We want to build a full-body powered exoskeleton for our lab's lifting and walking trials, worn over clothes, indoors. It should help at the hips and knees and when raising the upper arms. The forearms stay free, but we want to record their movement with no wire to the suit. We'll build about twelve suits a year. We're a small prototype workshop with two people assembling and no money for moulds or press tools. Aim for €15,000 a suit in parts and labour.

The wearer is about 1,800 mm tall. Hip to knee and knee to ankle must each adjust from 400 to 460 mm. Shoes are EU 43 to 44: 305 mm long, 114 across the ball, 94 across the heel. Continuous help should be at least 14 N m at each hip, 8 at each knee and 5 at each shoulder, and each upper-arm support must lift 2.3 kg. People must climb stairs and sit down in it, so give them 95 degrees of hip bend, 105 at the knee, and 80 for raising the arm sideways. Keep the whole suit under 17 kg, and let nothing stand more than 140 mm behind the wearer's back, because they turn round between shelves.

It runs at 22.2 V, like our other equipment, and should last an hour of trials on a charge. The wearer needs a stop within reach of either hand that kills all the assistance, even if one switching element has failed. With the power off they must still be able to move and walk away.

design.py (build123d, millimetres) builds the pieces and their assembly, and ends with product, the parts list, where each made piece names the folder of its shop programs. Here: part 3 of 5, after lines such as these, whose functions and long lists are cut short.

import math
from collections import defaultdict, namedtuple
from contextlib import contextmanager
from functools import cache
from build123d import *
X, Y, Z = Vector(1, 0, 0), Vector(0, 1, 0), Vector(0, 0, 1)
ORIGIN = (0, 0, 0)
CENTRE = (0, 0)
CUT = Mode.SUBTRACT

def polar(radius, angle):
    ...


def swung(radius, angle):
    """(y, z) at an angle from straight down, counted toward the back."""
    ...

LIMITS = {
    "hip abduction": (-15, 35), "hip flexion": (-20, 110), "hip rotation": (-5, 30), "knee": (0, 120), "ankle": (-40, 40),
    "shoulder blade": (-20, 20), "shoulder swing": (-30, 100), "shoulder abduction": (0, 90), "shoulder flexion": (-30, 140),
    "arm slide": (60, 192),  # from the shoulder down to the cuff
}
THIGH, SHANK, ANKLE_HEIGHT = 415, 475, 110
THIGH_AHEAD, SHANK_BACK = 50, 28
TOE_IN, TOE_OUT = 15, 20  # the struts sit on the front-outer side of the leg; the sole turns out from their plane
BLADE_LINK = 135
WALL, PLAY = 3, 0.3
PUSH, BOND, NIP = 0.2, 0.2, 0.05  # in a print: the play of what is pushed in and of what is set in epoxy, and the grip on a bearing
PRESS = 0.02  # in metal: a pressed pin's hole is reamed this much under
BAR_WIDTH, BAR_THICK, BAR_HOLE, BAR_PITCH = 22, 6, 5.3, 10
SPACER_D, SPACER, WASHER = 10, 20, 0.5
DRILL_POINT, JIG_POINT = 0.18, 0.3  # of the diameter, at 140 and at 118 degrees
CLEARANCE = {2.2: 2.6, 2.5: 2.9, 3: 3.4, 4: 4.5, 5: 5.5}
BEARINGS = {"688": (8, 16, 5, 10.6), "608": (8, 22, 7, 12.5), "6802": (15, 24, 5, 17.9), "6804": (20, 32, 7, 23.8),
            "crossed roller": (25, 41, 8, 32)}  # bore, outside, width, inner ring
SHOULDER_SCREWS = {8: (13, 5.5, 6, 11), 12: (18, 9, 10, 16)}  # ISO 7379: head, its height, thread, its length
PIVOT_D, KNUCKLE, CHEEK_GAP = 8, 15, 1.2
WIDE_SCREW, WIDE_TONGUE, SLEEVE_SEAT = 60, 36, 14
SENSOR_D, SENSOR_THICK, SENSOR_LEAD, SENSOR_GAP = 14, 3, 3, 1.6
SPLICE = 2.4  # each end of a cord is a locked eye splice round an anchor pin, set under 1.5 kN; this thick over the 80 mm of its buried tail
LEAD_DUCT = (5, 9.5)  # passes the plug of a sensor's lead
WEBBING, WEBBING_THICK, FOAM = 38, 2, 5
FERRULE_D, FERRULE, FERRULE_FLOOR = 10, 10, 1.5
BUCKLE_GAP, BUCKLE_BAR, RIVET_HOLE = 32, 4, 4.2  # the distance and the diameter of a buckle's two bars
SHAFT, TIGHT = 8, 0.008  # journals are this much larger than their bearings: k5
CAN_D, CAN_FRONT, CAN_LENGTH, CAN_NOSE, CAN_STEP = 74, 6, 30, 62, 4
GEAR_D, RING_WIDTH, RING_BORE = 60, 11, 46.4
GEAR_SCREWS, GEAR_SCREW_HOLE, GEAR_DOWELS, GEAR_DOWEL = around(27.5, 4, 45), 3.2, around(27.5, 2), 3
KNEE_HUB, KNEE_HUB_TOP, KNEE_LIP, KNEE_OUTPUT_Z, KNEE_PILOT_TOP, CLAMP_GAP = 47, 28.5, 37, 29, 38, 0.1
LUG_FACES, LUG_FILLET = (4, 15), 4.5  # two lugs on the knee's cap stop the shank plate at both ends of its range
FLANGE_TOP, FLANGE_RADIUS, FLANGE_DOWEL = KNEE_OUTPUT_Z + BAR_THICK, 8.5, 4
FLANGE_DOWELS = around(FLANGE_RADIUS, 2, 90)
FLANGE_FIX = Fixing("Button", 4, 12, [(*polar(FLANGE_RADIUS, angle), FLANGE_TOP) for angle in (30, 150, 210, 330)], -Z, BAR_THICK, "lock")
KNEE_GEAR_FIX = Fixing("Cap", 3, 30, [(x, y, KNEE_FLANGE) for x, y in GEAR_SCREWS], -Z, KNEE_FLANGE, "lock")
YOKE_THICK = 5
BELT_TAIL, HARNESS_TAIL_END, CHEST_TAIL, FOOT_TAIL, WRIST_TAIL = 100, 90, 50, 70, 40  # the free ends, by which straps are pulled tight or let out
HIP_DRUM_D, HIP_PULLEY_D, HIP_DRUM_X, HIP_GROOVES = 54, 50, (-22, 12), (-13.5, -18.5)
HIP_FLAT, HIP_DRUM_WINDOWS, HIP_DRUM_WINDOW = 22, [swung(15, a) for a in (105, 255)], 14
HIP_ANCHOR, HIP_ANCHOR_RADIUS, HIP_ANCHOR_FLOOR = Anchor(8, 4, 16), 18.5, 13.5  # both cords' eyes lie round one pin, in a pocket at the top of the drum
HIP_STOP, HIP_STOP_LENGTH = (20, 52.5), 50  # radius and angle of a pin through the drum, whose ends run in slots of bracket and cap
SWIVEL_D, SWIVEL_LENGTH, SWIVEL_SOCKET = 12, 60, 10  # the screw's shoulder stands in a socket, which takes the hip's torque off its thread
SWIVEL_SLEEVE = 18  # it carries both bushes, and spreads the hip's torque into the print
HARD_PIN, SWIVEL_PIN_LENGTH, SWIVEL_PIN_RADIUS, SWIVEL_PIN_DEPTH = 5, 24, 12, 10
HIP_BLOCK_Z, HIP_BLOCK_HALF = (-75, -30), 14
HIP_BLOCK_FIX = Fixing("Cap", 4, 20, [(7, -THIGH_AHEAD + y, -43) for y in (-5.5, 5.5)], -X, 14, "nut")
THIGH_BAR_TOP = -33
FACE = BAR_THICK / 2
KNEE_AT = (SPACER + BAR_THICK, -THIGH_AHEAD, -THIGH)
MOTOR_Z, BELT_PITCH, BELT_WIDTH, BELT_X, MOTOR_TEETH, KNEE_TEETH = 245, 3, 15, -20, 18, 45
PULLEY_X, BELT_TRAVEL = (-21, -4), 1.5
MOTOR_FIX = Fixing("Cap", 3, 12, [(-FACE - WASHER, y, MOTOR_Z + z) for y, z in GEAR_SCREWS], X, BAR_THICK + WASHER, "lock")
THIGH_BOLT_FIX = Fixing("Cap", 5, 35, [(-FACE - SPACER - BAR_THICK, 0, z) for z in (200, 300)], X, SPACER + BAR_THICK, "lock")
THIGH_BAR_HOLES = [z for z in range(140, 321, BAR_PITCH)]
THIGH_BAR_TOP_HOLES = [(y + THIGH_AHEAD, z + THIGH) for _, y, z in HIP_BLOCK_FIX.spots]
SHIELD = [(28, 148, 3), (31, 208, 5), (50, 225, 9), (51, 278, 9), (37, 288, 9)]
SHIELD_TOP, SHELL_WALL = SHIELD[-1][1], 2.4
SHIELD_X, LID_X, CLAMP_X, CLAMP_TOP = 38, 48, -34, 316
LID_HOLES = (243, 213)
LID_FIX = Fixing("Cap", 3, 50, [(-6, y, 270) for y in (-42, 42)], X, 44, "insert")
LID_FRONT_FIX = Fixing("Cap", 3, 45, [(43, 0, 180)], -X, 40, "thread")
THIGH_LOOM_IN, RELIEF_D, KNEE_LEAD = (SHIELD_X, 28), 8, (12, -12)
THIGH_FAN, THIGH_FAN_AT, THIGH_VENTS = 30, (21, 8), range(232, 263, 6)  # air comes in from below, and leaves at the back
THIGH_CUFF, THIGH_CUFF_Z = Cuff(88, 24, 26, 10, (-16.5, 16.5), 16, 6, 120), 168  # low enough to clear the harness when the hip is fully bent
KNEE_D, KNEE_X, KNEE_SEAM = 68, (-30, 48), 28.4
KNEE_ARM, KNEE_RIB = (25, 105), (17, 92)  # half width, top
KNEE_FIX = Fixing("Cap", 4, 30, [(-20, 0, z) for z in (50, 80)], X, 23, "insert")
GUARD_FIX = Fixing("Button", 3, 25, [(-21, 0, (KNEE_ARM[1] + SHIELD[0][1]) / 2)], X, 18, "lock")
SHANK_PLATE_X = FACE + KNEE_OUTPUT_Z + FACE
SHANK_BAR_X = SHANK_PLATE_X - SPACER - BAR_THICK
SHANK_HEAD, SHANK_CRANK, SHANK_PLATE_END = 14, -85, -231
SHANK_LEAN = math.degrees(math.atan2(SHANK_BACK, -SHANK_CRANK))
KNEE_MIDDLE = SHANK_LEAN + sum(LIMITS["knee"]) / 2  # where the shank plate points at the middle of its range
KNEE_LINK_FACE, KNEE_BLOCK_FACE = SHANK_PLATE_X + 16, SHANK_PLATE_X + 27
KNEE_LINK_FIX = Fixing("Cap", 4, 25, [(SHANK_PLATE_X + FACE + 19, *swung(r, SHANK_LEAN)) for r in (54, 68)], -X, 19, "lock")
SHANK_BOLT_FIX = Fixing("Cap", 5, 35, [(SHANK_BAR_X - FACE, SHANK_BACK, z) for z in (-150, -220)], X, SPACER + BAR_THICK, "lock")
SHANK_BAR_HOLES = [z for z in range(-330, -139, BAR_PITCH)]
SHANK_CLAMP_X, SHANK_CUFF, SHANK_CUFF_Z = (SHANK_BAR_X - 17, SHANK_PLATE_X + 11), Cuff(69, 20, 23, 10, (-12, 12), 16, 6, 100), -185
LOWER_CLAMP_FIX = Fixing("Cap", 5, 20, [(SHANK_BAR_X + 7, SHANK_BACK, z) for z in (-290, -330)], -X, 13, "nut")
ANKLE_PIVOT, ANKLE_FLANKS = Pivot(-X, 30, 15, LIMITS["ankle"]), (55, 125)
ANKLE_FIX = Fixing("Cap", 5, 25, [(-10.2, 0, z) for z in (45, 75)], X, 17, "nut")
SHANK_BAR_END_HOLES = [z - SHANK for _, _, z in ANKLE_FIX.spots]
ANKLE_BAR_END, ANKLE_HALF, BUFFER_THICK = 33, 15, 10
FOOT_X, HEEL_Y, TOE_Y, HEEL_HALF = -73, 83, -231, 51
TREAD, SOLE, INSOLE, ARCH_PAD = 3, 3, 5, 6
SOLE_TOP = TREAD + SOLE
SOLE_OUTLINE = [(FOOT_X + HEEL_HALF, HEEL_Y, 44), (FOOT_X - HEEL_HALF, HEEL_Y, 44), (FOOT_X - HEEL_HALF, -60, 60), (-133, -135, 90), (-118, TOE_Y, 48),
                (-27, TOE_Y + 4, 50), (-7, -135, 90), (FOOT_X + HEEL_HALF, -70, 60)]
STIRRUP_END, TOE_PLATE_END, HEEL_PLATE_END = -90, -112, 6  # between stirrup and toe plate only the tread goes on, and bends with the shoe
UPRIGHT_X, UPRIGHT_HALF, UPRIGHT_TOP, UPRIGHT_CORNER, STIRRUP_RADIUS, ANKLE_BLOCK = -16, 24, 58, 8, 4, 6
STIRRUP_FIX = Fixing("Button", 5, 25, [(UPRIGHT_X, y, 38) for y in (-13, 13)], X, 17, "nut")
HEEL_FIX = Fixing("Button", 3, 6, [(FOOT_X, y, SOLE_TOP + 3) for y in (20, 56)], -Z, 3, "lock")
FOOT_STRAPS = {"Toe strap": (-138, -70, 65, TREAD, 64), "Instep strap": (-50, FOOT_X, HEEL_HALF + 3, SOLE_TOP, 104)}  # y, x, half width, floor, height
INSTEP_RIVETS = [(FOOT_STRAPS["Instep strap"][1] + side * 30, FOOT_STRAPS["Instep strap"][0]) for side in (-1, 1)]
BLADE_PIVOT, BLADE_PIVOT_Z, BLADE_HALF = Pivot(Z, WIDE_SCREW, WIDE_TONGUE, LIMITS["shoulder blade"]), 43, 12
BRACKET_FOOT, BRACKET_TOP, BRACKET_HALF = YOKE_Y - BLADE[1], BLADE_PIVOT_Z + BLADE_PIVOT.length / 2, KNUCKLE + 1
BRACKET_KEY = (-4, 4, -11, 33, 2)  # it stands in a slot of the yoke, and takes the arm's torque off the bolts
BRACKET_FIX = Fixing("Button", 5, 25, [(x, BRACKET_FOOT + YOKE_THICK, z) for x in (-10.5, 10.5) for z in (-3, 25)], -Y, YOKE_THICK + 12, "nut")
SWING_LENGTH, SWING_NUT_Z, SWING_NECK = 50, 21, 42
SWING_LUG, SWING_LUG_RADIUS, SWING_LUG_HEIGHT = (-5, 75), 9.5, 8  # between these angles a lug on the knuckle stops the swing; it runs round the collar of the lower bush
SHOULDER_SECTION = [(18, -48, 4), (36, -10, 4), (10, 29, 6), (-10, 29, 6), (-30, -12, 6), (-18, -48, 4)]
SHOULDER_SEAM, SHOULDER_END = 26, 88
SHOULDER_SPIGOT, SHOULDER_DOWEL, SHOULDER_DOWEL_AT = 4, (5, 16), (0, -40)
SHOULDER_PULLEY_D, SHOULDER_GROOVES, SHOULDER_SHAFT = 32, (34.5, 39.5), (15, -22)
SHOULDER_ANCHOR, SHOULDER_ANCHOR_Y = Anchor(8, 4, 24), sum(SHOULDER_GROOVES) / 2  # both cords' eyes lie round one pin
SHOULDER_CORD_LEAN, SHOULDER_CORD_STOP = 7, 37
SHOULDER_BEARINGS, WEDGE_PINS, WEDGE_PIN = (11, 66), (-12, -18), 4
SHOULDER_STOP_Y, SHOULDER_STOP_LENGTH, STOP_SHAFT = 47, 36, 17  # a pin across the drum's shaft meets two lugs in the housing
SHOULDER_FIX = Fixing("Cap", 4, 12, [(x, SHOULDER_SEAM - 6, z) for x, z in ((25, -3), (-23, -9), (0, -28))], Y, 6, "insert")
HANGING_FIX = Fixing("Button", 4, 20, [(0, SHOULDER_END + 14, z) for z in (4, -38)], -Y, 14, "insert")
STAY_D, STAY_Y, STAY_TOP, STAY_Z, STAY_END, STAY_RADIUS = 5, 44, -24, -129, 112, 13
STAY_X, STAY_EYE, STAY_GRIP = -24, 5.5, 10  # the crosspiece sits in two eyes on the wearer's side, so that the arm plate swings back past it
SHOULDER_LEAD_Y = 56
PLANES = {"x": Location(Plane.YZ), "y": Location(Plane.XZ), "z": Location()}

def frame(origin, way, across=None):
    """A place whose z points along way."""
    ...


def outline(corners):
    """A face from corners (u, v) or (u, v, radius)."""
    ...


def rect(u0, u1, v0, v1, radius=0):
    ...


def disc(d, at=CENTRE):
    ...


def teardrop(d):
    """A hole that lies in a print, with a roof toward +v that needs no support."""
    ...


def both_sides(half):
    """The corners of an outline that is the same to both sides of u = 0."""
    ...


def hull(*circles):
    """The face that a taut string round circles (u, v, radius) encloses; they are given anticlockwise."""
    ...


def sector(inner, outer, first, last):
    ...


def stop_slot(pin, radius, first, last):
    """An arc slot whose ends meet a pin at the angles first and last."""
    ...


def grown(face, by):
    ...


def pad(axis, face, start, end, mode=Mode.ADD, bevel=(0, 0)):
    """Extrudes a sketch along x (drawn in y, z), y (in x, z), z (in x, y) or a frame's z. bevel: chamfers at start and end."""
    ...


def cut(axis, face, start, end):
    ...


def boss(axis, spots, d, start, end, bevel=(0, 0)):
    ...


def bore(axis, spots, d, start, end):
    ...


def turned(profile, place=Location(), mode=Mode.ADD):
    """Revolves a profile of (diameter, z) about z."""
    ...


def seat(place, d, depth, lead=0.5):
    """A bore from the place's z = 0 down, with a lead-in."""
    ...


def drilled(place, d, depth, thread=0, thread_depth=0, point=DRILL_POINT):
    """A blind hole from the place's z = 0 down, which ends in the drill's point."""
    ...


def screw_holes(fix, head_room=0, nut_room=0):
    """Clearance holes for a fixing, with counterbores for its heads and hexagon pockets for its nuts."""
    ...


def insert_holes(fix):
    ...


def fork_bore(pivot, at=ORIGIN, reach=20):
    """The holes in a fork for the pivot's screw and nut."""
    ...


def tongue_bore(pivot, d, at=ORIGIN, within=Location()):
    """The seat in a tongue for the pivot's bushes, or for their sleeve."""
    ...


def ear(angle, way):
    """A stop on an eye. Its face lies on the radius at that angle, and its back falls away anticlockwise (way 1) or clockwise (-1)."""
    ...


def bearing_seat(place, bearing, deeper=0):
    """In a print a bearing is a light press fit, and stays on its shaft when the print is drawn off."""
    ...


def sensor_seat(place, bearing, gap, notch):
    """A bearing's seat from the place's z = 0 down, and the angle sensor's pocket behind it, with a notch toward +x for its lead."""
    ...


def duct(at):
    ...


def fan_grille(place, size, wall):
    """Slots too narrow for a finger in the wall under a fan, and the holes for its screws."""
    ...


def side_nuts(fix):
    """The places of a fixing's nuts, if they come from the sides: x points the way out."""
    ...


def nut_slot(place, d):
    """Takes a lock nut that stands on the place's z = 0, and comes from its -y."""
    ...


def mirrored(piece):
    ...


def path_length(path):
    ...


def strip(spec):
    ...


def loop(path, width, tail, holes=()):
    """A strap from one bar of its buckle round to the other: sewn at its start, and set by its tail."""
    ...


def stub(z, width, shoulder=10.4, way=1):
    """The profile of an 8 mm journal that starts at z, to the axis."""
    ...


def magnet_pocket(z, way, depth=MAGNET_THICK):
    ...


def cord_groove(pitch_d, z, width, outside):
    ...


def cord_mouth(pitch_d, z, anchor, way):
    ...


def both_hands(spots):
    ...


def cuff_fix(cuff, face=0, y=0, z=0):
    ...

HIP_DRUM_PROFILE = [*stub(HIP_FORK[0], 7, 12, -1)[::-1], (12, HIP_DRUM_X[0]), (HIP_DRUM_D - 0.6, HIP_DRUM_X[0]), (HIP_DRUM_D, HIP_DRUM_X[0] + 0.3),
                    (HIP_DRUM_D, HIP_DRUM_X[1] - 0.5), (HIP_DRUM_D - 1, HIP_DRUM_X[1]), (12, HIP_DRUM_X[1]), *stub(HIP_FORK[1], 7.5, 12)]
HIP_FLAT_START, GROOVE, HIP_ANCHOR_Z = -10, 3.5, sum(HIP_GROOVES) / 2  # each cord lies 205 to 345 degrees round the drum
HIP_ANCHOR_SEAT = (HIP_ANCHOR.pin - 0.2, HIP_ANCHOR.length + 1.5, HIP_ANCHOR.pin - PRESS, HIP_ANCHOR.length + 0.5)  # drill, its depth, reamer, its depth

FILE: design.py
HIP_STOP_HOLES = both_hands([polar(*HIP_STOP)])  # one for each side
SWIVEL_THREAD = (8.5, 34, 10, 28.5)  # drill, its depth, thread, its depth


def make_hip_drum():
    """Turned about z; the flat for the thigh's swivel screw faces -y."""
    with BuildPart() as part:
        turned(HIP_DRUM_PROFILE)
        for z in HIP_GROOVES:
            cord_groove(HIP_PULLEY_D, z, GROOVE, HIP_DRUM_D)
        drilled(frame((0, HIP_DRUM_D / 2, HIP_ANCHOR_Z), Y), HIP_ANCHOR.hole, HIP_DRUM_D / 2 - HIP_ANCHOR_FLOOR, point=JIG_POINT)
        cord_mouth(HIP_PULLEY_D, HIP_ANCHOR_Z, HIP_ANCHOR, Y)
        drilled(frame((0, HIP_ANCHOR_RADIUS, HIP_DRUM_X[0]), -Z), *HIP_ANCHOR_SEAT, point=JIG_POINT)
        cut("z", rect(-20, 20, -30, -HIP_FLAT), HIP_FLAT_START, HIP_DRUM_X[1])
        bore("z", HIP_DRUM_WINDOWS, HIP_DRUM_WINDOW, *HIP_DRUM_X)
        bore("z", HIP_STOP_HOLES, HARD_PIN - PRESS, *HIP_DRUM_X)
        drilled(frame((0, -HIP_FLAT, 0), -Y), *SWIVEL_THREAD)
        bore("y", CENTRE, SWIVEL_D, -HIP_FLAT, SWIVEL_SOCKET - HIP_FLAT)
        for x in (-SWIVEL_PIN_RADIUS, SWIVEL_PIN_RADIUS):
            drilled(frame((x, -HIP_FLAT, 0), -Y), HARD_PIN - 0.2, SWIVEL_PIN_DEPTH + 1, HARD_PIN - PRESS, SWIVEL_PIN_DEPTH + 0.4)
        magnet_pocket(HIP_DRUM_PROFILE[-1][1], Z)
    return part.part


SWIVEL_HEAD_Z = SWIVEL_SOCKET - HIP_FLAT - SWIVEL_LENGTH
SWIVEL_SEAT = (SWIVEL_HEAD_Z + CHEEK_GAP, -HIP_FLAT - CHEEK_GAP)
SWIVEL_SLEEVE_PROFILE = [(SWIVEL_D + 2, SWIVEL_SEAT[0]), (SWIVEL_SLEEVE - 0.6, SWIVEL_SEAT[0]), (SWIVEL_SLEEVE, SWIVEL_SEAT[0] + 0.3), (SWIVEL_SLEEVE, SWIVEL_SEAT[1] - 0.3),
                         (SWIVEL_SLEEVE - 0.6, SWIVEL_SEAT[1]), (SWIVEL_D + 2, SWIVEL_SEAT[1])]


def make_swivel_sleeve():
    with BuildPart() as part:
        turned(SWIVEL_SLEEVE_PROFILE)
    return part.part


PIVOT_SLEEVE = SLEEVE_SEAT - BOND
PIVOT_SLEEVE_PROFILE = [(PIVOT_D + 2, -WIDE_TONGUE / 2), (PIVOT_SLEEVE - 0.6, -WIDE_TONGUE / 2), (PIVOT_SLEEVE, 0.3 - WIDE_TONGUE / 2), (PIVOT_SLEEVE, WIDE_TONGUE / 2 - 0.3),
                        (PIVOT_SLEEVE - 0.6, WIDE_TONGUE / 2), (PIVOT_D + 2, WIDE_TONGUE / 2)]


def make_pivot_sleeve():
    with BuildPart() as part:
        turned(PIVOT_SLEEVE_PROFILE)
    return part.part


def bar_section(x=0, y=0):
    return rect(x - FACE - PLAY, x + FACE + PLAY, y - BAR_WIDTH / 2 - PLAY, y + BAR_WIDTH / 2 + PLAY)


HIP_BLOCK_OUTLINE = (-HIP_BLOCK_HALF, HIP_BLOCK_HALF, -THIGH_AHEAD - 17, 26, 4)
HIP_BLOCK_SEAM_Y = (-24, -21)
HIP_BLOCK_HEEL = [(14, -29), (27, -29), (27, -37)]  # clears the cap when the leg is stretched back
HIP_BLOCK_HOLLOW = (-8, 8, -33, -18, 3)
HIP_BUMPER = (5, HIP_BLOCK_OUTLINE[3], -46)


@cache
def make_hip_block_l():
    low, high = LIMITS["hip rotation"]
    with BuildPart() as part:
        pad("z", rect(*HIP_BLOCK_OUTLINE), *HIP_BLOCK_Z, bevel=(1, 1))
        cut("z", [rect(side * 14.5 - 2, side * 14.5 + 2, *HIP_BLOCK_SEAM_Y) for side in (-1, 1)], *HIP_BLOCK_Z)
        bore("z", CENTRE, SWIVEL_SLEEVE + BOND, *HIP_BLOCK_Z)
        bore("z", CENTRE, 20, HIP_BLOCK_Z[0], SWIVEL_SEAT[0])
        for first, last in ((turn + TOE_IN - high, turn + TOE_IN - low) for turn in (-90, 90)):
            room = [stop_slot(HARD_PIN, SWIVEL_PIN_RADIUS, first, last), sector(SWIVEL_D / 2, SWIVEL_PIN_RADIUS - 1.5, first - 8, last + 8)]
            cut("z", room, SWIVEL_PIN_DEPTH - HIP_FLAT - SWIVEL_PIN_LENGTH - 0.5, HIP_BLOCK_Z[1])
        cut("x", outline(HIP_BLOCK_HEEL), -HIP_BLOCK_HALF, HIP_BLOCK_HALF)
        cut("z", rect(*HIP_BLOCK_HOLLOW), HIP_BLOCK_Z[0], HIP_BLOCK_Z[1] - 6)
        cut("z", bar_section(0, -THIGH_AHEAD), HIP_BLOCK_Z[0], THIGH_BAR_TOP + PLAY)
        screw_holes(HIP_BLOCK_FIX, head_room=8, nut_room=8)
    return part.part


def make_hip_block_r():
    return mirrored(make_hip_block_l())


# ================================================================ thigh and knee


def on_plate(spots):
    return [tuple(spot)[1:] for spot in spots]


def make_thigh_bar():
    with BuildPart() as part:
        pad("x", rect(-BAR_WIDTH / 2, BAR_WIDTH / 2, THIGH_BAR_HOLES[0] - 9, THIGH + THIGH_BAR_TOP, 2), -FACE, FACE)
        bore("x", [(0, z) for z in THIGH_BAR_HOLES], BAR_HOLE, -FACE, FACE)
        bore("x", THIGH_BAR_TOP_HOLES, CLEARANCE[HIP_BLOCK_FIX.d], -FACE, FACE)
    return part.part


KNEE_GEAR = frame((FACE, 0, 0), X, (0, *swung(1, KNEE_MIDDLE + 180)))

KNEE_GEAR_SCREWS, KNEE_GEAR_DOWELS = (on_plate((KNEE_GEAR * Pos(*spot)).position for spot in spots) for spots in (GEAR_SCREWS, GEAR_DOWELS))
THIGH_PLATE_TOP = 310


def thigh_plate_face(margin=0):
    with BuildSketch() as sketch:
        Circle(GEAR_D / 2 + 1)
        with Locations((0, MOTOR_Z)):
            Circle(CAN_D / 2)
        add(rect(-BAR_WIDTH / 2, BAR_WIDTH / 2, 0, THIGH_PLATE_TOP, 4))
        fillet([v for v in sketch.vertices() if abs(abs(v.X) - BAR_WIDTH / 2) < 0.01 and v.Y < 290], 6)
    return grown(sketch.face(), margin) if margin else sketch.face()


def make_thigh_plate():
    """Strut, motor plate and the knee gear's seat in one."""
    with BuildPart() as part:
        pad("x", thigh_plate_face(), -FACE, FACE)
        bore("x", CENTRE, BEARINGS["688"][1], -FACE, FACE)
        bore("x", KNEE_GEAR_SCREWS, KNEE_GEAR_FIX.d, -FACE, FACE)
        bore("x", KNEE_GEAR_DOWELS, GEAR_DOWEL - PRESS, -FACE, FACE)
        slots = [(0, MOTOR_Z, 11)] + [(y, z, 2.2) for y, z in on_plate(MOTOR_FIX.spots)]  # the motor slides in these to tension the belt
        cut("x", [hull((y, z - BELT_TRAVEL, r), (y, z + BELT_TRAVEL, r)) for y, z, r in slots], -FACE, FACE)
        bore("x", [(y, MOTOR_Z) for y in (-24, 24)], 16, -FACE, FACE)
        bore("x", on_plate(KNEE_FIX.spots), CLEARANCE[KNEE_FIX.d], -FACE, FACE)
        for fix in (THIGH_BOLT_FIX, LID_FRONT_FIX, GUARD_FIX):
            bore("x", on_plate(fix.spots), fix.d, -FACE, FACE)
    return part.part


def shield(margin=0):
    face = outline(both_sides(SHIELD))
    return grown(face, margin) if margin else face


CLAMP_SPINE = (CLAMP_X, FACE, -24, 24, 3)
CLAMP_ROLL = (-38, 188), 46  # the round lobe at its front
CLAMP_LUG = (-44, -20, 170, 196, 3)
CLAMP_RIBS = [(-52, -20, 268, 286, 3), (-58, -46, 238, 260, 3), (-40, -32, 205, 260, 2), (-50, -20, 253, 260)]
CLAMP_LUG_HOLE = (-44, 183), 5
CLAMP_ROLL_HOLLOW = (-42, 188), 32
CLAMP_POCKETS = [(-21.5, -14, 190, 310, 2), (14, 21.5, 190, 310, 2)]
CLAMP_NECK_POCKETS = [(-21, -8, 280, 313, 2), (8, 21, 280, 313, 2)]
BELT_WAY = [(21, SHIELD[0][1]), (21, MOTOR_Z - 32), (18, MOTOR_Z - 28), (18, MOTOR_Z + 46, 4)]
BELT_GAP, CLAMP_FLOOR = 0.8, both_sides(BELT_WAY[:2])  # the floor holds the cuff's end of the clamp on the bar, and is thicker there than under the pulley


@cache
def make_thigh_clamp_l():
    """The back of the thigh housing: it covers the belt, guides the thigh bar and carries the cuff."""
    bottom, bar_x = SHIELD[0][1], -KNEE_AT[0]
    with BuildPart() as part:
        pad("x", shield(), -6, FACE)
        pad("z", rect(*CLAMP_SPINE), bottom, CLAMP_TOP, bevel=(0, 1))
        boss("x", *CLAMP_ROLL, CLAMP_X, -14, bevel=(1.5, 1.5))
        pad("x", rect(*CLAMP_LUG), -14, -8)
        pad("x", [rect(*rib) for rib in CLAMP_RIBS], CLAMP_X, -22)
        bore("x", *CLAMP_LUG_HOLE, -16, -8)
        bore("x", *CLAMP_ROLL_HOLLOW, CLAMP_X, -18)
        cut("x", [rect(*pocket) for pocket in CLAMP_POCKETS], CLAMP_X, PULLEY_X[0] - 3.2)
        cut("x", [rect(*pocket) for pocket in CLAMP_NECK_POCKETS], PULLEY_X[0] + 1, FACE)
        cut("x", thigh_plate_face(PLAY), -FACE, FACE)
        cut("x", outline(both_sides(BELT_WAY)), PULLEY_X[0] - BELT_GAP, FACE)
        pad("x", outline(CLAMP_FLOOR), PULLEY_X[0] - BELT_GAP, BELT_X - BELT_GAP)
        bore("x", on_plate(MOTOR_FIX.spots), 10.5, -8, -FACE)
        bore("x", on_plate(MOTOR_FIX.spots), 6, CLAMP_X, -8)  # a key reaches the motor's screws through these to tension the belt
        cut("z", bar_section(bar_x), bottom, CLAMP_TOP)
        bore("x", on_plate(THIGH_BOLT_FIX.spots), SPACER_D + PLAY, CLAMP_X, -FACE)
        screw_holes(LID_FIX, head_room=30)
        insert_holes(cuff_fix(THIGH_CUFF, CLAMP_X, z=THIGH_CUFF_Z))
    return part.part


def make_thigh_clamp_r():
    return mirrored(make_thigh_clamp_l())


def lid_posts():
    return [rect(*sorted((y - math.copysign(4.5, y), y + math.copysign(7.5, y))), z - 4.5, z + 4.5, 2) for y, z in on_plate(LID_FIX.spots)]


def thigh_loom_way():
    """Housing and lid close round the loom's strain relief."""
    bore("z", THIGH_LOOM_IN, RELIEF_D, SHIELD_TOP - 5, CLAMP_TOP)


HOUSING_NECK = (-24, 24, SHIELD_TOP - 5, CLAMP_TOP, 3)
HOUSING_LOOM_BOSS = (8, 40, SHIELD_TOP - 6, SHIELD_TOP + 10, 3)
HOUSING_RIB = (-29, 29, 176, 184)
THIGH_FAN_PLACE = Pos(*THIGH_FAN_AT, SHIELD[0][1] + SHELL_WALL)


@cache
def make_thigh_housing_l():
    with BuildPart() as part:
        pad("x", shield(), FACE, SHIELD_X)
        pad("x", rect(*HOUSING_NECK), FACE, 14, bevel=(0, 2))
        pad("x", rect(*HOUSING_LOOM_BOSS), FACE, SHIELD_X - 6, bevel=(0, 1))
        cut("x", shield(-SHELL_WALL), FACE, SHIELD_X)
        pad("x", lid_posts(), FACE, SHIELD_X)
        pad("x", rect(*HOUSING_RIB), FACE, 12)
        boss("x", on_plate(LID_FRONT_FIX.spots), 9, FACE, SHIELD_X)
        bore("x", on_plate(THIGH_BOLT_FIX.spots), 7, FACE, 8)
        cut("z", duct(KNEE_LEAD), 140, 190)
        fan_grille(THIGH_FAN_PLACE * Rot(0, 0, 90), THIGH_FAN, SHELL_WALL)
        cut("y", [rect(9, SHIELD_X - 6, z - 1.5, z + 1.5, 1.4) for z in THIGH_VENTS], 44, 54)
        thigh_loom_way()
        for fix in (LID_FIX, LID_FRONT_FIX):
            screw_holes(fix)
    return part.part


def make_thigh_housing_r():
    return mirrored(make_thigh_housing_l())


@cache
def make_thigh_lid_l():
    with BuildPart() as part:
        pad("x", shield(), SHIELD_X, LID_X, bevel=(0, 2.5))
        cut("x", shield(-SHELL_WALL), SHIELD_X, LID_X - SHELL_WALL)
        pad("x", lid_posts() + [disc(9.5, spot) for spot in on_plate(LID_FRONT_FIX.spots)], SHIELD_X, LID_X - SHELL_WALL)
        bore("x", [(0, z) for z in LID_HOLES], 5.5, SHIELD_X, LID_X)
        thigh_loom_way()
        insert_holes(LID_FIX)
        screw_holes(LID_FRONT_FIX, head_room=6)
    return part.part


def make_thigh_lid_r():
    return mirrored(make_thigh_lid_l())


GUARD_SECTION, GUARD_WALL = (-22.6, FACE, -20.5, 20.5), 1.8


def make_belt_guard():
    """It covers the belt between the knee and the thigh housing, on the side of the leg."""
    (back, front, _, half), span = GUARD_SECTION, (KNEE_ARM[1] + PLAY, SHIELD[0][1] - PLAY)
    with BuildPart() as part:
        pad("z", outline([(front, half), (back, half, 3), (back, -half, 3), (front, -half)]), *span)
        cut("z", rect(back + GUARD_WALL, front + 2, GUARD_WALL - half, half - GUARD_WALL, 1.2), *span)
        boss("x", on_plate(GUARD_FIX.spots), 12, back, -FACE)
        screw_holes(GUARD_FIX, head_room=2)
    return part.part


KNEE_INPUT_X = PULLEY_X[0] - 0.5


def make_knee_inner_half():
    half, top = KNEE_ARM
    with BuildPart() as part:
        boss("x", CENTRE, KNEE_D, KNEE_X[0], KNEE_SEAM, bevel=(3, 0))
        pad("x", rect(-half, half, 0, top, 3), -25, KNEE_SEAM, bevel=(1, 0))
        bore("x", CENTRE, GEAR_D + 2 + 2 * PLAY, -FACE, KNEE_SEAM)
        bore("x", CENTRE, 50, KNEE_INPUT_X, -FACE)
        cut("x", [sector(24, GEAR_D / 2 + 1, first, first + 70) for first in (150, 235, 320)], KNEE_INPUT_X, -FACE)
        cut("x", outline(both_sides([(half - SHELL_WALL, 0), (half - SHELL_WALL, top - 4), (18.5, top - 4), (18.5, top)])), KNEE_INPUT_X, KNEE_SEAM)
        boss("x", on_plate(KNEE_FIX.spots), 14, KNEE_INPUT_X, -FACE)
        bearing_seat(frame((KNEE_INPUT_X, 0, 0), X), "688", deeper=0.1)
        bore("x", CENTRE, 13, KNEE_X[0] + 2, KNEE_INPUT_X)
        cut("x", [sector(12, 25, 90 * k + 8, 90 * k + 82) for k in range(4)], KNEE_X[0] + WALL, KNEE_INPUT_X)
        screw_holes(KNEE_FIX, head_room=6)
    return part.part


KNEE_CHEEK_X = SHANK_PLATE_X + FACE + 0.8
KNEE_SENSOR_X = FACE + KNEE_PILOT_TOP + 1.2
KNEE_LEAD_ANGLE = 197


@cache
def make_knee_outer_half_l():
    """A cover that carries the knee's angle sensor."""
    (half, top), (rib, rib_top), floor = KNEE_ARM, KNEE_RIB, KNEE_SENSOR_X + SENSOR_THICK
    swept = [SHANK_LEAN + limit + more for limit, more in zip(LIMITS["knee"], (-2, 2))]
    with BuildPart() as part:
        boss("x", CENTRE, KNEE_D, KNEE_SEAM, KNEE_X[1], bevel=(0, 3))
        pad("x", rect(-half, half, 0, top, 3), KNEE_SEAM, KNEE_SEAM + SHELL_WALL)
        pad("x", rect(-rib, rib, 0, rib_top, 3), KNEE_SEAM, KNEE_X[1], bevel=(0, 1.5))
        bore("x", CENTRE, GEAR_D + 2, KNEE_SEAM, floor)
        cut("x", rect(SHELL_WALL - rib, rib - SHELL_WALL, KNEE_D / 2, rib_top - SHELL_WALL), KNEE_SEAM, KNEE_X[1] - SHELL_WALL)
        cut("x", [sector(20, 36, swept[0] - 90, swept[1] - 90), *(hull((0, 0, SHANK_HEAD + 1), (*swung(90, end), SHANK_HEAD)) for end in swept)], KNEE_SEAM, KNEE_CHEEK_X)
        boss("x", on_plate(KNEE_FIX.spots), 11, FACE, KNEE_X[1] - 1)
        pad("x", rect(-18.2, 18.2, top - 3, top), FACE + PLAY, KNEE_SEAM)
        cut("x", [rect(-20, 20, z, z + 1.5) for z in (rib_top - 12, rib_top - 26)], KNEE_X[1] - 0.6, KNEE_X[1])
        boss("x", CENTRE, SENSOR_D + 6, KNEE_SENSOR_X, floor)
        cut("x", [disc(SENSOR_D), Rot(0, 0, KNEE_LEAD_ANGLE - 90) * rect(0, 38, -2, 2)], KNEE_SEAM, floor)  # the lead is laid into this notch
        bore("x", CENTRE, 6, floor, KNEE_X[1])
        cut("z", duct(KNEE_LEAD), top - 4, top)
        insert_holes(KNEE_FIX)
    return part.part


def make_knee_outer_half_r():
    return mirrored(make_knee_outer_half_l())


# ================================================================ shank, ankle and foot


SHANK_EAR = [(LUG_FACES[0], 19), (LUG_FACES[0], 29.5, 1), (-4, 29.5), (-6, 19)]  # as it lies against a lug of the knee cap


def shank_plate_face():
    half, swing = BAR_WIDTH / 2, (LIMITS["knee"][1] - LIMITS["knee"][0]) / 2
    with BuildSketch() as sketch:
        add(hull((0, 0, SHANK_HEAD), (SHANK_BACK, SHANK_CRANK, half)))
        add(outline([(SHANK_BACK - half, SHANK_PLATE_END, 3), (SHANK_BACK + half, SHANK_PLATE_END, 3), (SHANK_BACK + half, SHANK_CRANK), (SHANK_BACK - half, SHANK_CRANK)]))
        for side in (1, -1):
            add(Rot(0, 0, SHANK_LEAN + 90 + side * swing) * outline([(u, side * v, *radius) for u, v, *radius in SHANK_EAR][::side]))
    return sketch.face()


def make_shank_plate():
    with BuildPart() as part:
        pad("x", shank_plate_face(), -FACE, FACE)
        bore("x", CENTRE, SHAFT, -FACE, FACE)
        bore("x", FLANGE_DOWELS, FLANGE_DOWEL, -FACE, FACE)
        bore("x", [spot[:2] for spot in FLANGE_FIX.spots], CLEARANCE[FLANGE_FIX.d], -FACE, FACE)
        for fix in (KNEE_LINK_FIX, SHANK_BOLT_FIX):
            bore("x", on_plate(fix.spots), fix.d, -FACE, FACE)
    return part.part


def make_shank_bar():
    with BuildPart() as part:
        pad("x", rect(-BAR_WIDTH / 2, BAR_WIDTH / 2, ANKLE_BAR_END - SHANK, SHANK_BAR_HOLES[-1] + 9, 2), -FACE, FACE)
        bore("x", [(0, z) for z in SHANK_BAR_HOLES + SHANK_BAR_END_HOLES], BAR_HOLE, -FACE, FACE)
    return part.part


KNEE_LINK_OUTLINE = [(-20, -32, 3), (-1, -84, 4), (43, -90, 4), (43, -57, 4), (0, -32)]  # its tip under the boss is rounded off
KNEE_LINK_X = (-14, KNEE_LINK_FACE)
KNEE_LINK_FRONT, KNEE_LINK_PANEL = frame((0, -20, -32), (0, -52, -19)), (-8, 24, -49, -10, 3)
KNEE_LINK_SLOT = [(-12.5, -4), (1.2 * SHANK_BACK - 12.5, 1.2 * SHANK_CRANK - 4), (60, -106), (60, 0)]
KNEE_LINK_HOLLOW = [(-11, -42), (3, -80), (16, -82), (16, -92), (60, -92), (60, -30), (12, -30), (12, -42)]


@cache
def make_knee_link_l():
    """The sleeve on the shank plate; its back is cut to clear the thigh at full flexion."""
    with BuildPart() as part:
        pad("x", outline(KNEE_LINK_OUTLINE), *KNEE_LINK_X, bevel=(1.5, 1.5))
        bore("x", CENTRE, KNEE_D + 1.6, *KNEE_LINK_X)
        cut("x", outline(KNEE_LINK_SLOT), SHANK_PLATE_X - FACE - PLAY, SHANK_PLATE_X + FACE)
        cut("x", outline(KNEE_LINK_HOLLOW), -11, SHANK_PLATE_X - FACE - WALL)
        cut(KNEE_LINK_FRONT, rect(*KNEE_LINK_PANEL), -1, 1)
        screw_holes(KNEE_LINK_FIX)
    return part.part


def make_knee_link_r():
    return mirrored(make_knee_link_l())


KNEE_BLOCK_OUTLINE = [(-12, -48, 3), (2, -82, 3), (33, -70, 5), (33, -52, 3), (47, -42, 6), (41, -23, 6), (20, -27, 3), (17, -33, 2), (4, -31, 4)]
KNEE_BLOCK_EYE = ((34, -39), 10)


@cache
def make_knee_block_l():
    """A strap eye on the knee link."""
    with BuildPart() as part:
        pad("x", outline(KNEE_BLOCK_OUTLINE), KNEE_LINK_FACE, KNEE_BLOCK_FACE, bevel=(0, 1.5))
        bore("x", *KNEE_BLOCK_EYE, KNEE_LINK_FACE, KNEE_BLOCK_FACE)
        screw_holes(KNEE_LINK_FIX, head_room=8)
    return part.part


def make_knee_block_r():
    return mirrored(make_knee_block_l())


SHANK_CLAMP_OUTLINE = [(SHANK_BACK - 20, -236, 6), (SHANK_BACK + 14, -236, 8), (SHANK_BACK + 20, -170), (SHANK_BACK + 20, -138, 3), (SHANK_BACK - 20, -138, 3)]
SHANK_CLAMP_COLLAR = (SHANK_BACK - 17, SHANK_BACK + 22, -166, -116, 4)
SHANK_CLAMP_TAB = (SHANK_BACK - 40, SHANK_BACK - 15, -160, -138, 3)
SHANK_CLAMP_HOLLOW = (SHANK_BAR_X + 5.8, SHANK_PLATE_X - 5.8, -232, -141, 2)
SHANK_CLAMP_POCKETS = [(SHANK_BACK - 16, SHANK_BACK + 11, -232, -207, 3), (SHANK_BACK - 16, SHANK_BACK + 16, -163, -141, 3)]  # beside the cuff
SHANK_CLAMP_SEAM = (SHANK_BACK - 22, SHANK_BACK - 19, -232, -164)


@cache
def make_shank_clamp_l():
    inner, outer = SHANK_CLAMP_X
    with BuildPart() as part:
        pad("x", outline(SHANK_CLAMP_OUTLINE), inner, outer - 3, bevel=(1, 1.5))
        pad("x", rect(*SHANK_CLAMP_COLLAR), SHANK_PLATE_X - 8, outer, bevel=(1, 1.5))
        pad("x", rect(*SHANK_CLAMP_TAB), inner, inner + 8)
        cut("x", rect(*SHANK_CLAMP_SEAM), inner + 7, inner + 9)
        cut("y", rect(*SHANK_CLAMP_HOLLOW), SHANK_BACK - 16, SHANK_BACK + 22)
        cut("x", [rect(*pocket) for pocket in SHANK_CLAMP_POCKETS], inner, SHANK_BAR_X - FACE - WALL)
        boss("x", on_plate(SHANK_BOLT_FIX.spots), SPACER_D + 4, SHANK_BAR_X, SHANK_PLATE_X)
        cut("z", bar_section(SHANK_BAR_X, SHANK_BACK), -240, -110)
        cut("z", bar_section(SHANK_PLATE_X, SHANK_BACK), SHANK_PLATE_END - 1, -110)
        bore("x", on_plate(SHANK_BOLT_FIX.spots), SPACER_D + PLAY, inner, SHANK_PLATE_X)
        bore("x", on_plate(SHANK_BOLT_FIX.spots)[0], 7, SHANK_PLATE_X, outer)
        bore("x", on_plate(SHANK_BOLT_FIX.spots)[1], 7, SHANK_PLATE_X, outer - 4)
        insert_holes(cuff_fix(SHANK_CUFF, inner, SHANK_BACK, SHANK_CUFF_Z))
    return part.part


def make_shank_clamp_r():
    return mirrored(make_shank_clamp_l())


LOWER_CLAMP_BODY = (-19, 16, -342, -278, 4)
LOWER_CLAMP_LOOP = [(-15, -270, 3), (-40, -272, 14), (-48, -325, 10), (-32, -352, 8), (-15, -352, 3)]
LOWER_CLAMP_SLOT = (-33, -29, -327, -287, 1.5)  # for 38 mm webbing
LOWER_CLAMP_POCKET = (-16, 13, -322, -298, 3)
LOWER_BUMPER = (SHANK_BAR_X + 5, SHANK_BACK + LOWER_CLAMP_BODY[0], -328)


@cache
def make_lower_clamp_l():
    x, y = SHANK_BAR_X, SHANK_BACK
    with BuildPart() as part:
        pad("x", Pos(y, 0) * rect(*LOWER_CLAMP_BODY), x - 13, x + 15, bevel=(1, 1.5))
        pad("x", Pos(y, 0) * outline(LOWER_CLAMP_LOOP), x - 13, x - 3, bevel=(1, 1))
        cut("x", Pos(y, 0) * rect(*LOWER_CLAMP_SLOT), x - 13, x)
        cut("z", bar_section(x, y), -360, -260)
        cut("x", Pos(y, 0) * rect(*LOWER_CLAMP_POCKET), x - 13, x - FACE - WALL)
        screw_holes(LOWER_CLAMP_FIX, head_room=8, nut_room=8)
    return part.part


def make_lower_clamp_r():
    return mirrored(make_lower_clamp_l())


ANKLE_FORK = ((0, 0, KNUCKLE), (11, 45, 6), (11, 98, 6), (-11, 102, 6), (-11, 45, 6))
ANKLE_WING = [(-14, 104), (-40, 88, 12), (-26, 48, 10), (-14, 44)]


@cache
def make_ankle_bracket_l():
    """The origin is on the ankle's axis."""
    gap = ANKLE_PIVOT.tongue / 2 + CHEEK_GAP
    with BuildPart() as part:
        pad("x", hull(*ANKLE_FORK), -ANKLE_HALF, ANKLE_HALF, bevel=(1, 1))
        pad("x", outline(ANKLE_WING), -ANKLE_HALF, -5, bevel=(1, 1))
        cut("x", [disc(2 * KNUCKLE + 3), sector(KNUCKLE, 36, ANKLE_FLANKS[1], ANKLE_FLANKS[0] + 360)], -gap, gap)
        cut("z", bar_section(), ANKLE_BAR_END - PLAY, 120)
        fork_bore(ANKLE_PIVOT)
        screw_holes(ANKLE_FIX, head_room=8, nut_room=9)
    return part.part


def make_ankle_bracket_r():
    return mirrored(make_ankle_bracket_l())


BUFFER_OUTLINE = ((2, 33, 8), (9, 48, 6), (9, 84, 6), (-3, 85, 8), (-9, 50, 6))


def make_ankle_buffer():
    with BuildPart() as part:
        pad("x", hull(*BUFFER_OUTLINE), -BUFFER_THICK / 2, BUFFER_THICK / 2)
    return part.part


FOOT = Pos(0, 0, -ANKLE_HEIGHT) * Rot(0, 0, TOE_OUT)
ANKLE_LINK_X = UPRIGHT_X + SOLE + ANKLE_BLOCK
ANKLE_LINK_FOOT = ((-15, 28, 8), (15, 28, 8), (15, 50, 8), (0, 62, 10), (-15, 50, 8))
ANKLE_TONGUE = ((0, 0, KNUCKLE), (0, -50, 11))


@cache
def make_ankle_link_l():
    """Drawn in the foot's frame."""
    half, ankle, (down, up) = ANKLE_PIVOT.tongue / 2, FOOT.inverse(), ANKLE_PIVOT.limits
    with BuildPart() as part:
        pad("x", hull(*ANKLE_LINK_FOOT), ANKLE_LINK_X, 9, bevel=(0, 1.5))
        pad(ankle * PLANES["x"], [hull(*ANKLE_TONGUE), ear(ANKLE_FLANKS[0] + down, -1), ear(ANKLE_FLANKS[1] + up, 1)], -half, half)
        cut("x", rect(-30, 30, 0, UPRIGHT_TOP + 4), -30, ANKLE_LINK_X)
        tongue_bore(ANKLE_PIVOT, PIVOT_D + 2, within=ankle)
        screw_holes(STIRRUP_FIX, nut_room=12)
    return part.part


def make_ankle_link_r():
    return mirrored(make_ankle_link_l())


def make_ankle_block():
    """The rubber between link and stirrup lets the sole lie flat."""
    with BuildPart() as part:
        pad("x", rect(1 - UPRIGHT_HALF, UPRIGHT_HALF - 1, 22, UPRIGHT_TOP - 2, 6), -ANKLE_BLOCK / 2, ANKLE_BLOCK / 2)
        bore("x", on_plate(STIRRUP_FIX.spots), CLEARANCE[STIRRUP_FIX.d], -ANKLE_BLOCK, ANKLE_BLOCK)
    return part.part


def sole(start=TOE_Y - 5, end=HEEL_Y + 5, margin=0):
    face = outline(SOLE_OUTLINE)
    return ((grown(face, margin) if margin else face) & rect(-140, 10, start, end)).faces()[0]


SOLE_WINDOWS = [(FOOT_X - 25, 36, 36), (FOOT_X + 24, 47, 28)]  # under the heel plate, which stiffens it
ARCH_WINDOWS = [(FOOT_X - 21, FOOT_X + 21, -80, -34, 8), (FOOT_X - 41, FOOT_X + 13, -26, 2, 8)]  # under the arch of the shoe, which bears no weight
STIRRUP_BEND_X = UPRIGHT_X - STIRRUP_RADIUS


def stirrup_base():
    """The sole with the root of its upright, as far as the bend."""
    with BuildSketch() as sketch:
        add(sole(start=STIRRUP_END))
        add(rect(FOOT_X, STIRRUP_BEND_X, -UPRIGHT_HALF, UPRIGHT_HALF))
        for x, y, d in SOLE_WINDOWS:
            add(disc(d, (x, y)), mode=CUT)
        add([rect(*window) for window in ARCH_WINDOWS], mode=CUT)
    return sketch.face()


@cache
def make_stirrup_l():
    bend_z = SOLE_TOP + STIRRUP_RADIUS
    with BuildPart() as part:
        pad("z", stirrup_base(), TREAD, SOLE_TOP)
        pad("y", Pos(STIRRUP_BEND_X, bend_z) * sector(STIRRUP_RADIUS, STIRRUP_RADIUS + SOLE, -90, 0), -UPRIGHT_HALF, UPRIGHT_HALF)
        pad("x", outline(both_sides([(UPRIGHT_HALF, bend_z), (UPRIGHT_HALF, UPRIGHT_TOP, UPRIGHT_CORNER)])), UPRIGHT_X, UPRIGHT_X + SOLE)
        bore("x", on_plate(STIRRUP_FIX.spots), CLEARANCE[STIRRUP_FIX.d], UPRIGHT_X, UPRIGHT_X + SOLE)
        bore("z", [spot[:2] for spot in HEEL_FIX.spots], HEEL_FIX.d, TREAD, SOLE_TOP)
        bore("z", INSTEP_RIVETS, RIVET_HOLE, TREAD, SOLE_TOP)
    return part.part


def make_stirrup_r():
    return mirrored(make_stirrup_l())


def make_tread():
    with BuildPart() as part:
        pad("z", sole(), -TREAD / 2, TREAD / 2)
        bore("z", INSTEP_RIVETS, 8, -TREAD, TREAD)
    return part.part


def make_arch_pad():
    with BuildPart() as part:
        pad("z", sole(STIRRUP_END + 0.5, HEEL_PLATE_END - 0.5, -1), -ARCH_PAD / 2, ARCH_PAD / 2)
        bore("z", INSTEP_RIVETS, 8, -ARCH_PAD, ARCH_PAD)
    return part.part


def strap_way(name):
    y = FOOT_STRAPS[name][0]
    return rect(-140, 10, y - WEBBING / 2 - 0.5, y + WEBBING / 2 + 0.5)


TOE_RIM_CUT = [(-205, 31), (-160, 24, 20), (-152, 18), (-70, 18), (-70, 31)]
TOE_CAP_Z = 30


@cache
def make_toe_plate_l():
    with BuildPart() as part:
        pad("z", sole(end=TOE_PLATE_END), TREAD, TOE_CAP_Z)
        cut("z", sole(end=TOE_PLATE_END + 5, margin=-4), TREAD + INSOLE, TOE_CAP_Z)
        cut("x", outline(TOE_RIM_CUT), -140, 10)
        cut("z", strap_way("Toe strap"), TREAD, TREAD + WEBBING_THICK)
    return part.part


def make_toe_plate_r():
    return mirrored(make_toe_plate_l())


HEEL_RIM_CUT = [(0, 19), (32, 24, 10), (36, 34, 6), (72, 48.5), (0, 48.5)]
HEEL_CUP_Z = 48


@cache
def make_heel_plate_l():
    with BuildPart() as part:
        pad("z", sole(start=HEEL_PLATE_END), SOLE_TOP, HEEL_CUP_Z)
        cut("z", sole(start=HEEL_PLATE_END - 5, margin=-4), SOLE_TOP + INSOLE, HEEL_CUP_Z)
        cut("x", outline(HEEL_RIM_CUT), -140, 10)
        screw_holes(HEEL_FIX, head_room=10)
    return part.part


def make_heel_plate_r():
    return mirrored(make_heel_plate_l())


def foot_strap(name):
    """A loop from its buckle on top, round under the foot and back."""
    _, middle, half, floor, height = FOOT_STRAPS[name]
    top, bottom = (half - 21, 90), (3, 90)
    side, run = height - floor - WEBBING_THICK / 2 - top[0] - bottom[0], 21 - BUCKLE_GAP / 2
    path = [run, top, side, bottom, 2 * (half - bottom[0]), bottom, side, top, run]
    return loop(path, WEBBING, FOOT_TAIL, [(path_length(path) / 2 + middle - x, 0, RIVET_HOLE) for x, _ in INSTEP_RIVETS if name == "Instep strap"])


def make_toe_strap():
    return strip(foot_strap("Toe strap"))


def make_instep_strap():
    return strip(foot_strap("Instep strap"))


# ================================================================ shoulder and arm

BRACKET_BODY = [(0, -3), (BRACKET_FOOT, -13), (BRACKET_FOOT, 35), (45, 46, 8), (38, BRACKET_TOP, 6), (0, BRACKET_TOP)]  # as wide as its knuckle
BRACKET_WINDOW = ((30, 13), 18)
BRACKET_HORN = [(10, BRACKET_TOP - 7), (34, BRACKET_TOP - 7, 4), (58, 92, 3), (52, 100, 3), (26, BRACKET_TOP + 6, 15), (10, BRACKET_TOP)]


def make_shoulder_bracket():
    """The origin is on the blade axis, at the height of the abduction axis."""
    gap = BLADE_PIVOT.tongue / 2 + CHEEK_GAP
    with BuildPart() as part:
        boss("z", CENTRE, 2 * BRACKET_HALF, -3, BRACKET_TOP, bevel=(1.5, 1.5))
        pad("x", outline(BRACKET_BODY), -BRACKET_HALF, BRACKET_HALF, bevel=(1, 1))
        pad("x", outline(BRACKET_HORN), -7, 7, bevel=(1.5, 1.5))
        pad("y", rect(*BRACKET_KEY), BRACKET_FOOT, BRACKET_FOOT + YOKE_THICK - 0.5, bevel=(0, 0.5))
        bore("x", *BRACKET_WINDOW, -BRACKET_HALF, BRACKET_HALF)
        flanks = [Rot(0, 0, limit) * rect(*sorted((0, math.copysign(40, limit))), -40, BLADE_HALF) for limit in BLADE_PIVOT.limits]  # the link's side and heel stop on these
        cut("z", [disc(2 * BRACKET_HALF + 2), *flanks], BLADE_PIVOT_Z - gap, BLADE_PIVOT_Z + gap)
        fork_bore(BLADE_PIVOT, (0, 0, BLADE_PIVOT_Z), reach=40)
        screw_holes(BRACKET_FIX)
        for nut in side_nuts(BRACKET_FIX):
            nut_slot(nut * Rot(0, 0, 90), BRACKET_FIX.d)
    return part.part


BLADE_LOW, BLADE_HIGH = BLADE_PIVOT_Z - BLADE_PIVOT.tongue / 2, BLADE_PIVOT_Z + BLADE_PIVOT.tongue / 2
SWING_SLEEVE = (SWING_NECK + CHEEK_GAP, SWING_NUT_Z + SWING_LENGTH - CHEEK_GAP)
BLADE_OUTLINE = [(0, BLADE_LOW), (20, BLADE_LOW), (72, 46, 20), (92, 58, 6), (102, 58), (104, 26, 2), (114, 26, 2), (114, SWING_SLEEVE[0] + 3), (BLADE_LINK, SWING_SLEEVE[0] + 3),
                 (BLADE_LINK, SWING_SLEEVE[1]), (112, 74, 20), (74, 74, 4), (68, 67, 4), (20, BLADE_HIGH), (0, BLADE_HIGH)]
BLADE_WEB = (60, 110, 48, 62)
BLADE_WINDOW, BLADE_WINDOW_FLOOR = (-4, 6, 46, 52, 2.5), -13
BLADE_HEEL = [(0, BLADE_HALF), (-21, BLADE_HALF), (-21, 8), (-14, -5), (0, -5)]  # it stops the link's forward swing


@cache
def make_blade_link_l():
    back, across = LIMITS["shoulder swing"]
    with BuildPart() as part:
        pad("z", [disc(2 * BRACKET_HALF), outline(BLADE_HEEL)], BLADE_LOW, BLADE_HIGH)
        pad("y", outline(BLADE_OUTLINE), -BLADE_HALF, BLADE_HALF, bevel=(1, 1))
        pad("y", rect(*BLADE_WEB), -5, 5)
        boss("z", (BLADE_LINK, 0), 2 * KNUCKLE, *SWING_SLEEVE, bevel=(1, 2))
        tongue_bore(BLADE_PIVOT, SLEEVE_SEAT, (0, 0, BLADE_PIVOT_Z))
        cut("y", rect(*BLADE_WINDOW), -BRACKET_HALF - 1, BLADE_WINDOW_FLOOR)
        bore("z", (BLADE_LINK, 0), PIVOT_D + 2, *SWING_SLEEVE)
        bore("z", (BLADE_LINK, 0), 2 * KNUCKLE - 8, SWING_SLEEVE[1], 80)
        notch = sector(SWING_LUG_RADIUS - PLAY, KNUCKLE + 1, SWING_LUG[0] - across, SWING_LUG[1] - back)
        cut(Pos(BLADE_LINK, 0, 0), notch, SWING_SLEEVE[0], SWING_NECK + SWING_LUG_HEIGHT + 0.4)
    return part.part


def make_blade_link_r():
    return mirrored(make_blade_link_l())


SHOULDER_FLOOR, SHOULDER_RIM = SHOULDER_SECTION[0][1], SHOULDER_PULLEY_D + 4
SHOULDER_BORE = SHOULDER_RIM + 2
KNUCKLE_BARREL = [(0, -6), (38, -6), (40, -5), (40, 4), (37, 5), (37, 7), (40, 8), (40, 20), (0, 20)]
KNUCKLE_NECK = [(0, SWING_NUT_Z), (30, SWING_NUT_Z), (33, 23), (33, 30), (29, 32), (29, 34), (30, 35), (30, SWING_NECK), (0, SWING_NECK)]
KNUCKLE_WEB = (-13, 13, -6, SHOULDER_SEAM - 4, 3)

@cache
def make_shoulder_knuckle_l():
    """The origin is where the swing and abduction axes cross."""
    with BuildPart() as part:
        turned(KNUCKLE_BARREL, frame(ORIGIN, Y))
        pad("y", outline(SHOULDER_SECTION), SHOULDER_SEAM - 6, SHOULDER_SEAM, bevel=(1, 0))
        pad("z", rect(*KNUCKLE_WEB), 0, 29)
        turned(KNUCKLE_NECK)
        pad("z", sector(SWING_LUG_RADIUS, KNUCKLE, *SWING_LUG), SWING_NECK, SWING_NECK + SWING_LUG_HEIGHT)
        boss("y", CENTRE, SHOULDER_BORE - PLAY, SHOULDER_SEAM, SHOULDER_SEAM + SHOULDER_SPIGOT, bevel=(0, 0.5))
        bore("y", CENTRE, BEARINGS["6802"][1] + 1, SHOULDER_SEAM, SHOULDER_SEAM + SHOULDER_SPIGOT)
        bore("y", SHOULDER_DOWEL_AT, SHOULDER_DOWEL[0] + PUSH, SHOULDER_SEAM - 6, SHOULDER_SEAM)
        bore("y", CENTRE, SHOULDER_SHAFT[0] + 1, -6, SHOULDER_SEAM)
        bore("y", CENTRE, 21, SHOULDER_BEARINGS[0] - 1, SHOULDER_SEAM)
        bearing_seat(frame((0, SHOULDER_SEAM, 0), Y), "6802", SHOULDER_SEAM - SHOULDER_BEARINGS[0] - BEARINGS["6802"][2] + 0.1)
        bore("z", CENTRE, PIVOT_D + PUSH, SWING_NUT_Z, SWING_NECK)
        bore("z", CENTRE, 6.6, 9.5, SWING_NUT_Z)
        nut_slot(frame((0, 0, SWING_NUT_Z), -Z, -X), SHOULDER_SCREWS[PIVOT_D][2])
        screw_holes(SHOULDER_FIX, head_room=5)
    return part.part


def make_shoulder_knuckle_r():
    return mirrored(make_shoulder_knuckle_l())


SHOULDER_SENSOR_Y = SHOULDER_BEARINGS[1] + BEARINGS["608"][2] + SENSOR_GAP
SHOULDER_CROWN = [(SHOULDER_SEAM - 1, 40), (SHOULDER_SEAM - 1, 29.5), (60, 29.5, 70), (SHOULDER_END + 1, 17), (SHOULDER_END + 1, 40)]
SHOULDER_LEAD_WAY = [(SHOULDER_LEAD_Y - 5, SHOULDER_FLOOR - 1), (SHOULDER_LEAD_Y + 5, SHOULDER_FLOOR - 1), (SHOULDER_LEAD_Y + 8, -31), (79, -31), (79, -9),
                     (SHOULDER_SENSOR_Y - 0.5, -9), (SHOULDER_SENSOR_Y - 0.5, -14), (SHOULDER_LEAD_Y - 5, -14)]
SHOULDER_DRUM_START, SHOULDER_DRUM_END = SHOULDER_ANCHOR_Y - 6.5, SHOULDER_ANCHOR_Y + 6.5
SHOULDER_POCKET = [(6, 84, 2), (6, 53.5), (10.5, 49), (15, 53.5), (15, 84, 2)]  # one on each side, open downward
SHOULDER_FACET = frame((SHOULDER_SECTION[0][0], 0, SHOULDER_FLOOR), (38, 0, -18), Y)  # the lower outer face: x runs back, y up
SHOULDER_SLOT, SHOULDER_PORT = (30, 44, 12, 17, 2.4), ((54, 7), 6)
SHOULDER_EYE = [(-18, STAY_Y - STAY_EYE), (STAY_X - STAY_EYE, STAY_Y - STAY_EYE, 4), (STAY_X - STAY_EYE, STAY_Y + 3, 4), (-18, STAY_Y + 16)]  # its ramp prints without support


def shoulder_cords():
    """Where each cord leaves the shoulder drum; z points along it."""
    (x, z), (down, inward) = polar(SHOULDER_PULLEY_D / 2, -SHOULDER_CORD_LEAN), polar(1, SHOULDER_CORD_LEAN)
    return [frame((side * x, y, z), (-side * inward, 0, -down)) for side, y in zip((1, -1), SHOULDER_GROOVES)]


def shoulder_stop_room():
    """What the stop pin sweeps, round the way of the rear bearing; the two lugs are what is left."""
    (low, high), radius = LIMITS["shoulder abduction"], SHOULDER_RIM / 2 + 1
    ends = [Rot(0, 0, end) * rect(0.4 - radius, radius - 0.4, -HARD_PIN / 2, HARD_PIN / 2) for end in (low, high)]
    return [disc(BEARINGS["608"][1] + 1), *(sector(10, radius, turn + low, turn + high) for turn in (0, 180)), *ends]


@cache
def make_shoulder_housing_l():
    with BuildPart() as part:
        pad("y", outline(SHOULDER_SECTION), SHOULDER_SEAM, SHOULDER_END, bevel=(0, 1.5))
        cut("x", outline(SHOULDER_CROWN), -40, 40)
        pad("z", outline(SHOULDER_EYE), STAY_TOP - STAY_GRIP, STAY_TOP + 3)
        seat(frame((0, SHOULDER_SEAM, 0), -Y), SHOULDER_BORE, SHOULDER_DRUM_END + 1 - SHOULDER_SEAM)
        bore("y", SHOULDER_DOWEL_AT, SHOULDER_DOWEL[0] + BOND, SHOULDER_SEAM, SHOULDER_SEAM - 6 + SHOULDER_DOWEL[1])
        cut("y", shoulder_stop_room(), SHOULDER_DRUM_END + 1, SHOULDER_BEARINGS[1])
        sensor_seat(frame((0, SHOULDER_BEARINGS[1], 0), -Y, -Z), "608", SENSOR_GAP, LEAD_DUCT[0])
        for cord in shoulder_cords():
            ends = [(cord * Pos(0, 0, along)).position for along in (0, 18)]
            cut("y", hull(*((end.X, end.Z, SPLICE / 2 + 0.1) for end in ends)), SHOULDER_SEAM, cord.position.Y)  # the cord passes this slit as the housing goes on
            bore(cord, CENTRE, SPLICE + 0.6, 0, SHOULDER_CORD_STOP)
            cut(cord, teardrop(FERRULE_D + BOND), SHOULDER_CORD_STOP, SHOULDER_CORD_STOP + FERRULE + 2)
        cut("z", [outline([(side * x, *rest) for x, *rest in SHOULDER_POCKET]) for side in (-1, 1)], SHOULDER_FLOOR, -22)
        cut(SHOULDER_FACET, rect(*SHOULDER_SLOT), -3, 1)
        bore(SHOULDER_FACET, *SHOULDER_PORT, -10, 1)
        bore("z", (STAY_X, STAY_Y), STAY_D + BOND, SHOULDER_FLOOR, STAY_TOP + 0.5)
        cut("x", outline(SHOULDER_LEAD_WAY), -LEAD_DUCT[0] / 2, LEAD_DUCT[0] / 2)
        for fix in (SHOULDER_FIX, HANGING_FIX):
            insert_holes(fix)
    return part.part


def make_shoulder_housing_r():
    return mirrored(make_shoulder_housing_l())


SHOULDER_DRUM_PROFILE = [(0, SHOULDER_SHAFT[1]), (SHOULDER_SHAFT[0] - 1, SHOULDER_SHAFT[1]), (SHOULDER_SHAFT[0] + TIGHT, SHOULDER_SHAFT[1] + 0.5),
                         (SHOULDER_SHAFT[0] + TIGHT, 16), (17.6, 16), (17.6, SHOULDER_DRUM_START), (SHOULDER_RIM, SHOULDER_DRUM_START), (SHOULDER_RIM, SHOULDER_DRUM_END),
                         (STOP_SHAFT, SHOULDER_DRUM_END), (STOP_SHAFT, SHOULDER_STOP_Y + 6), (12, SHOULDER_STOP_Y + 6), *stub(SHOULDER_BEARINGS[1], 7.5, 12)]
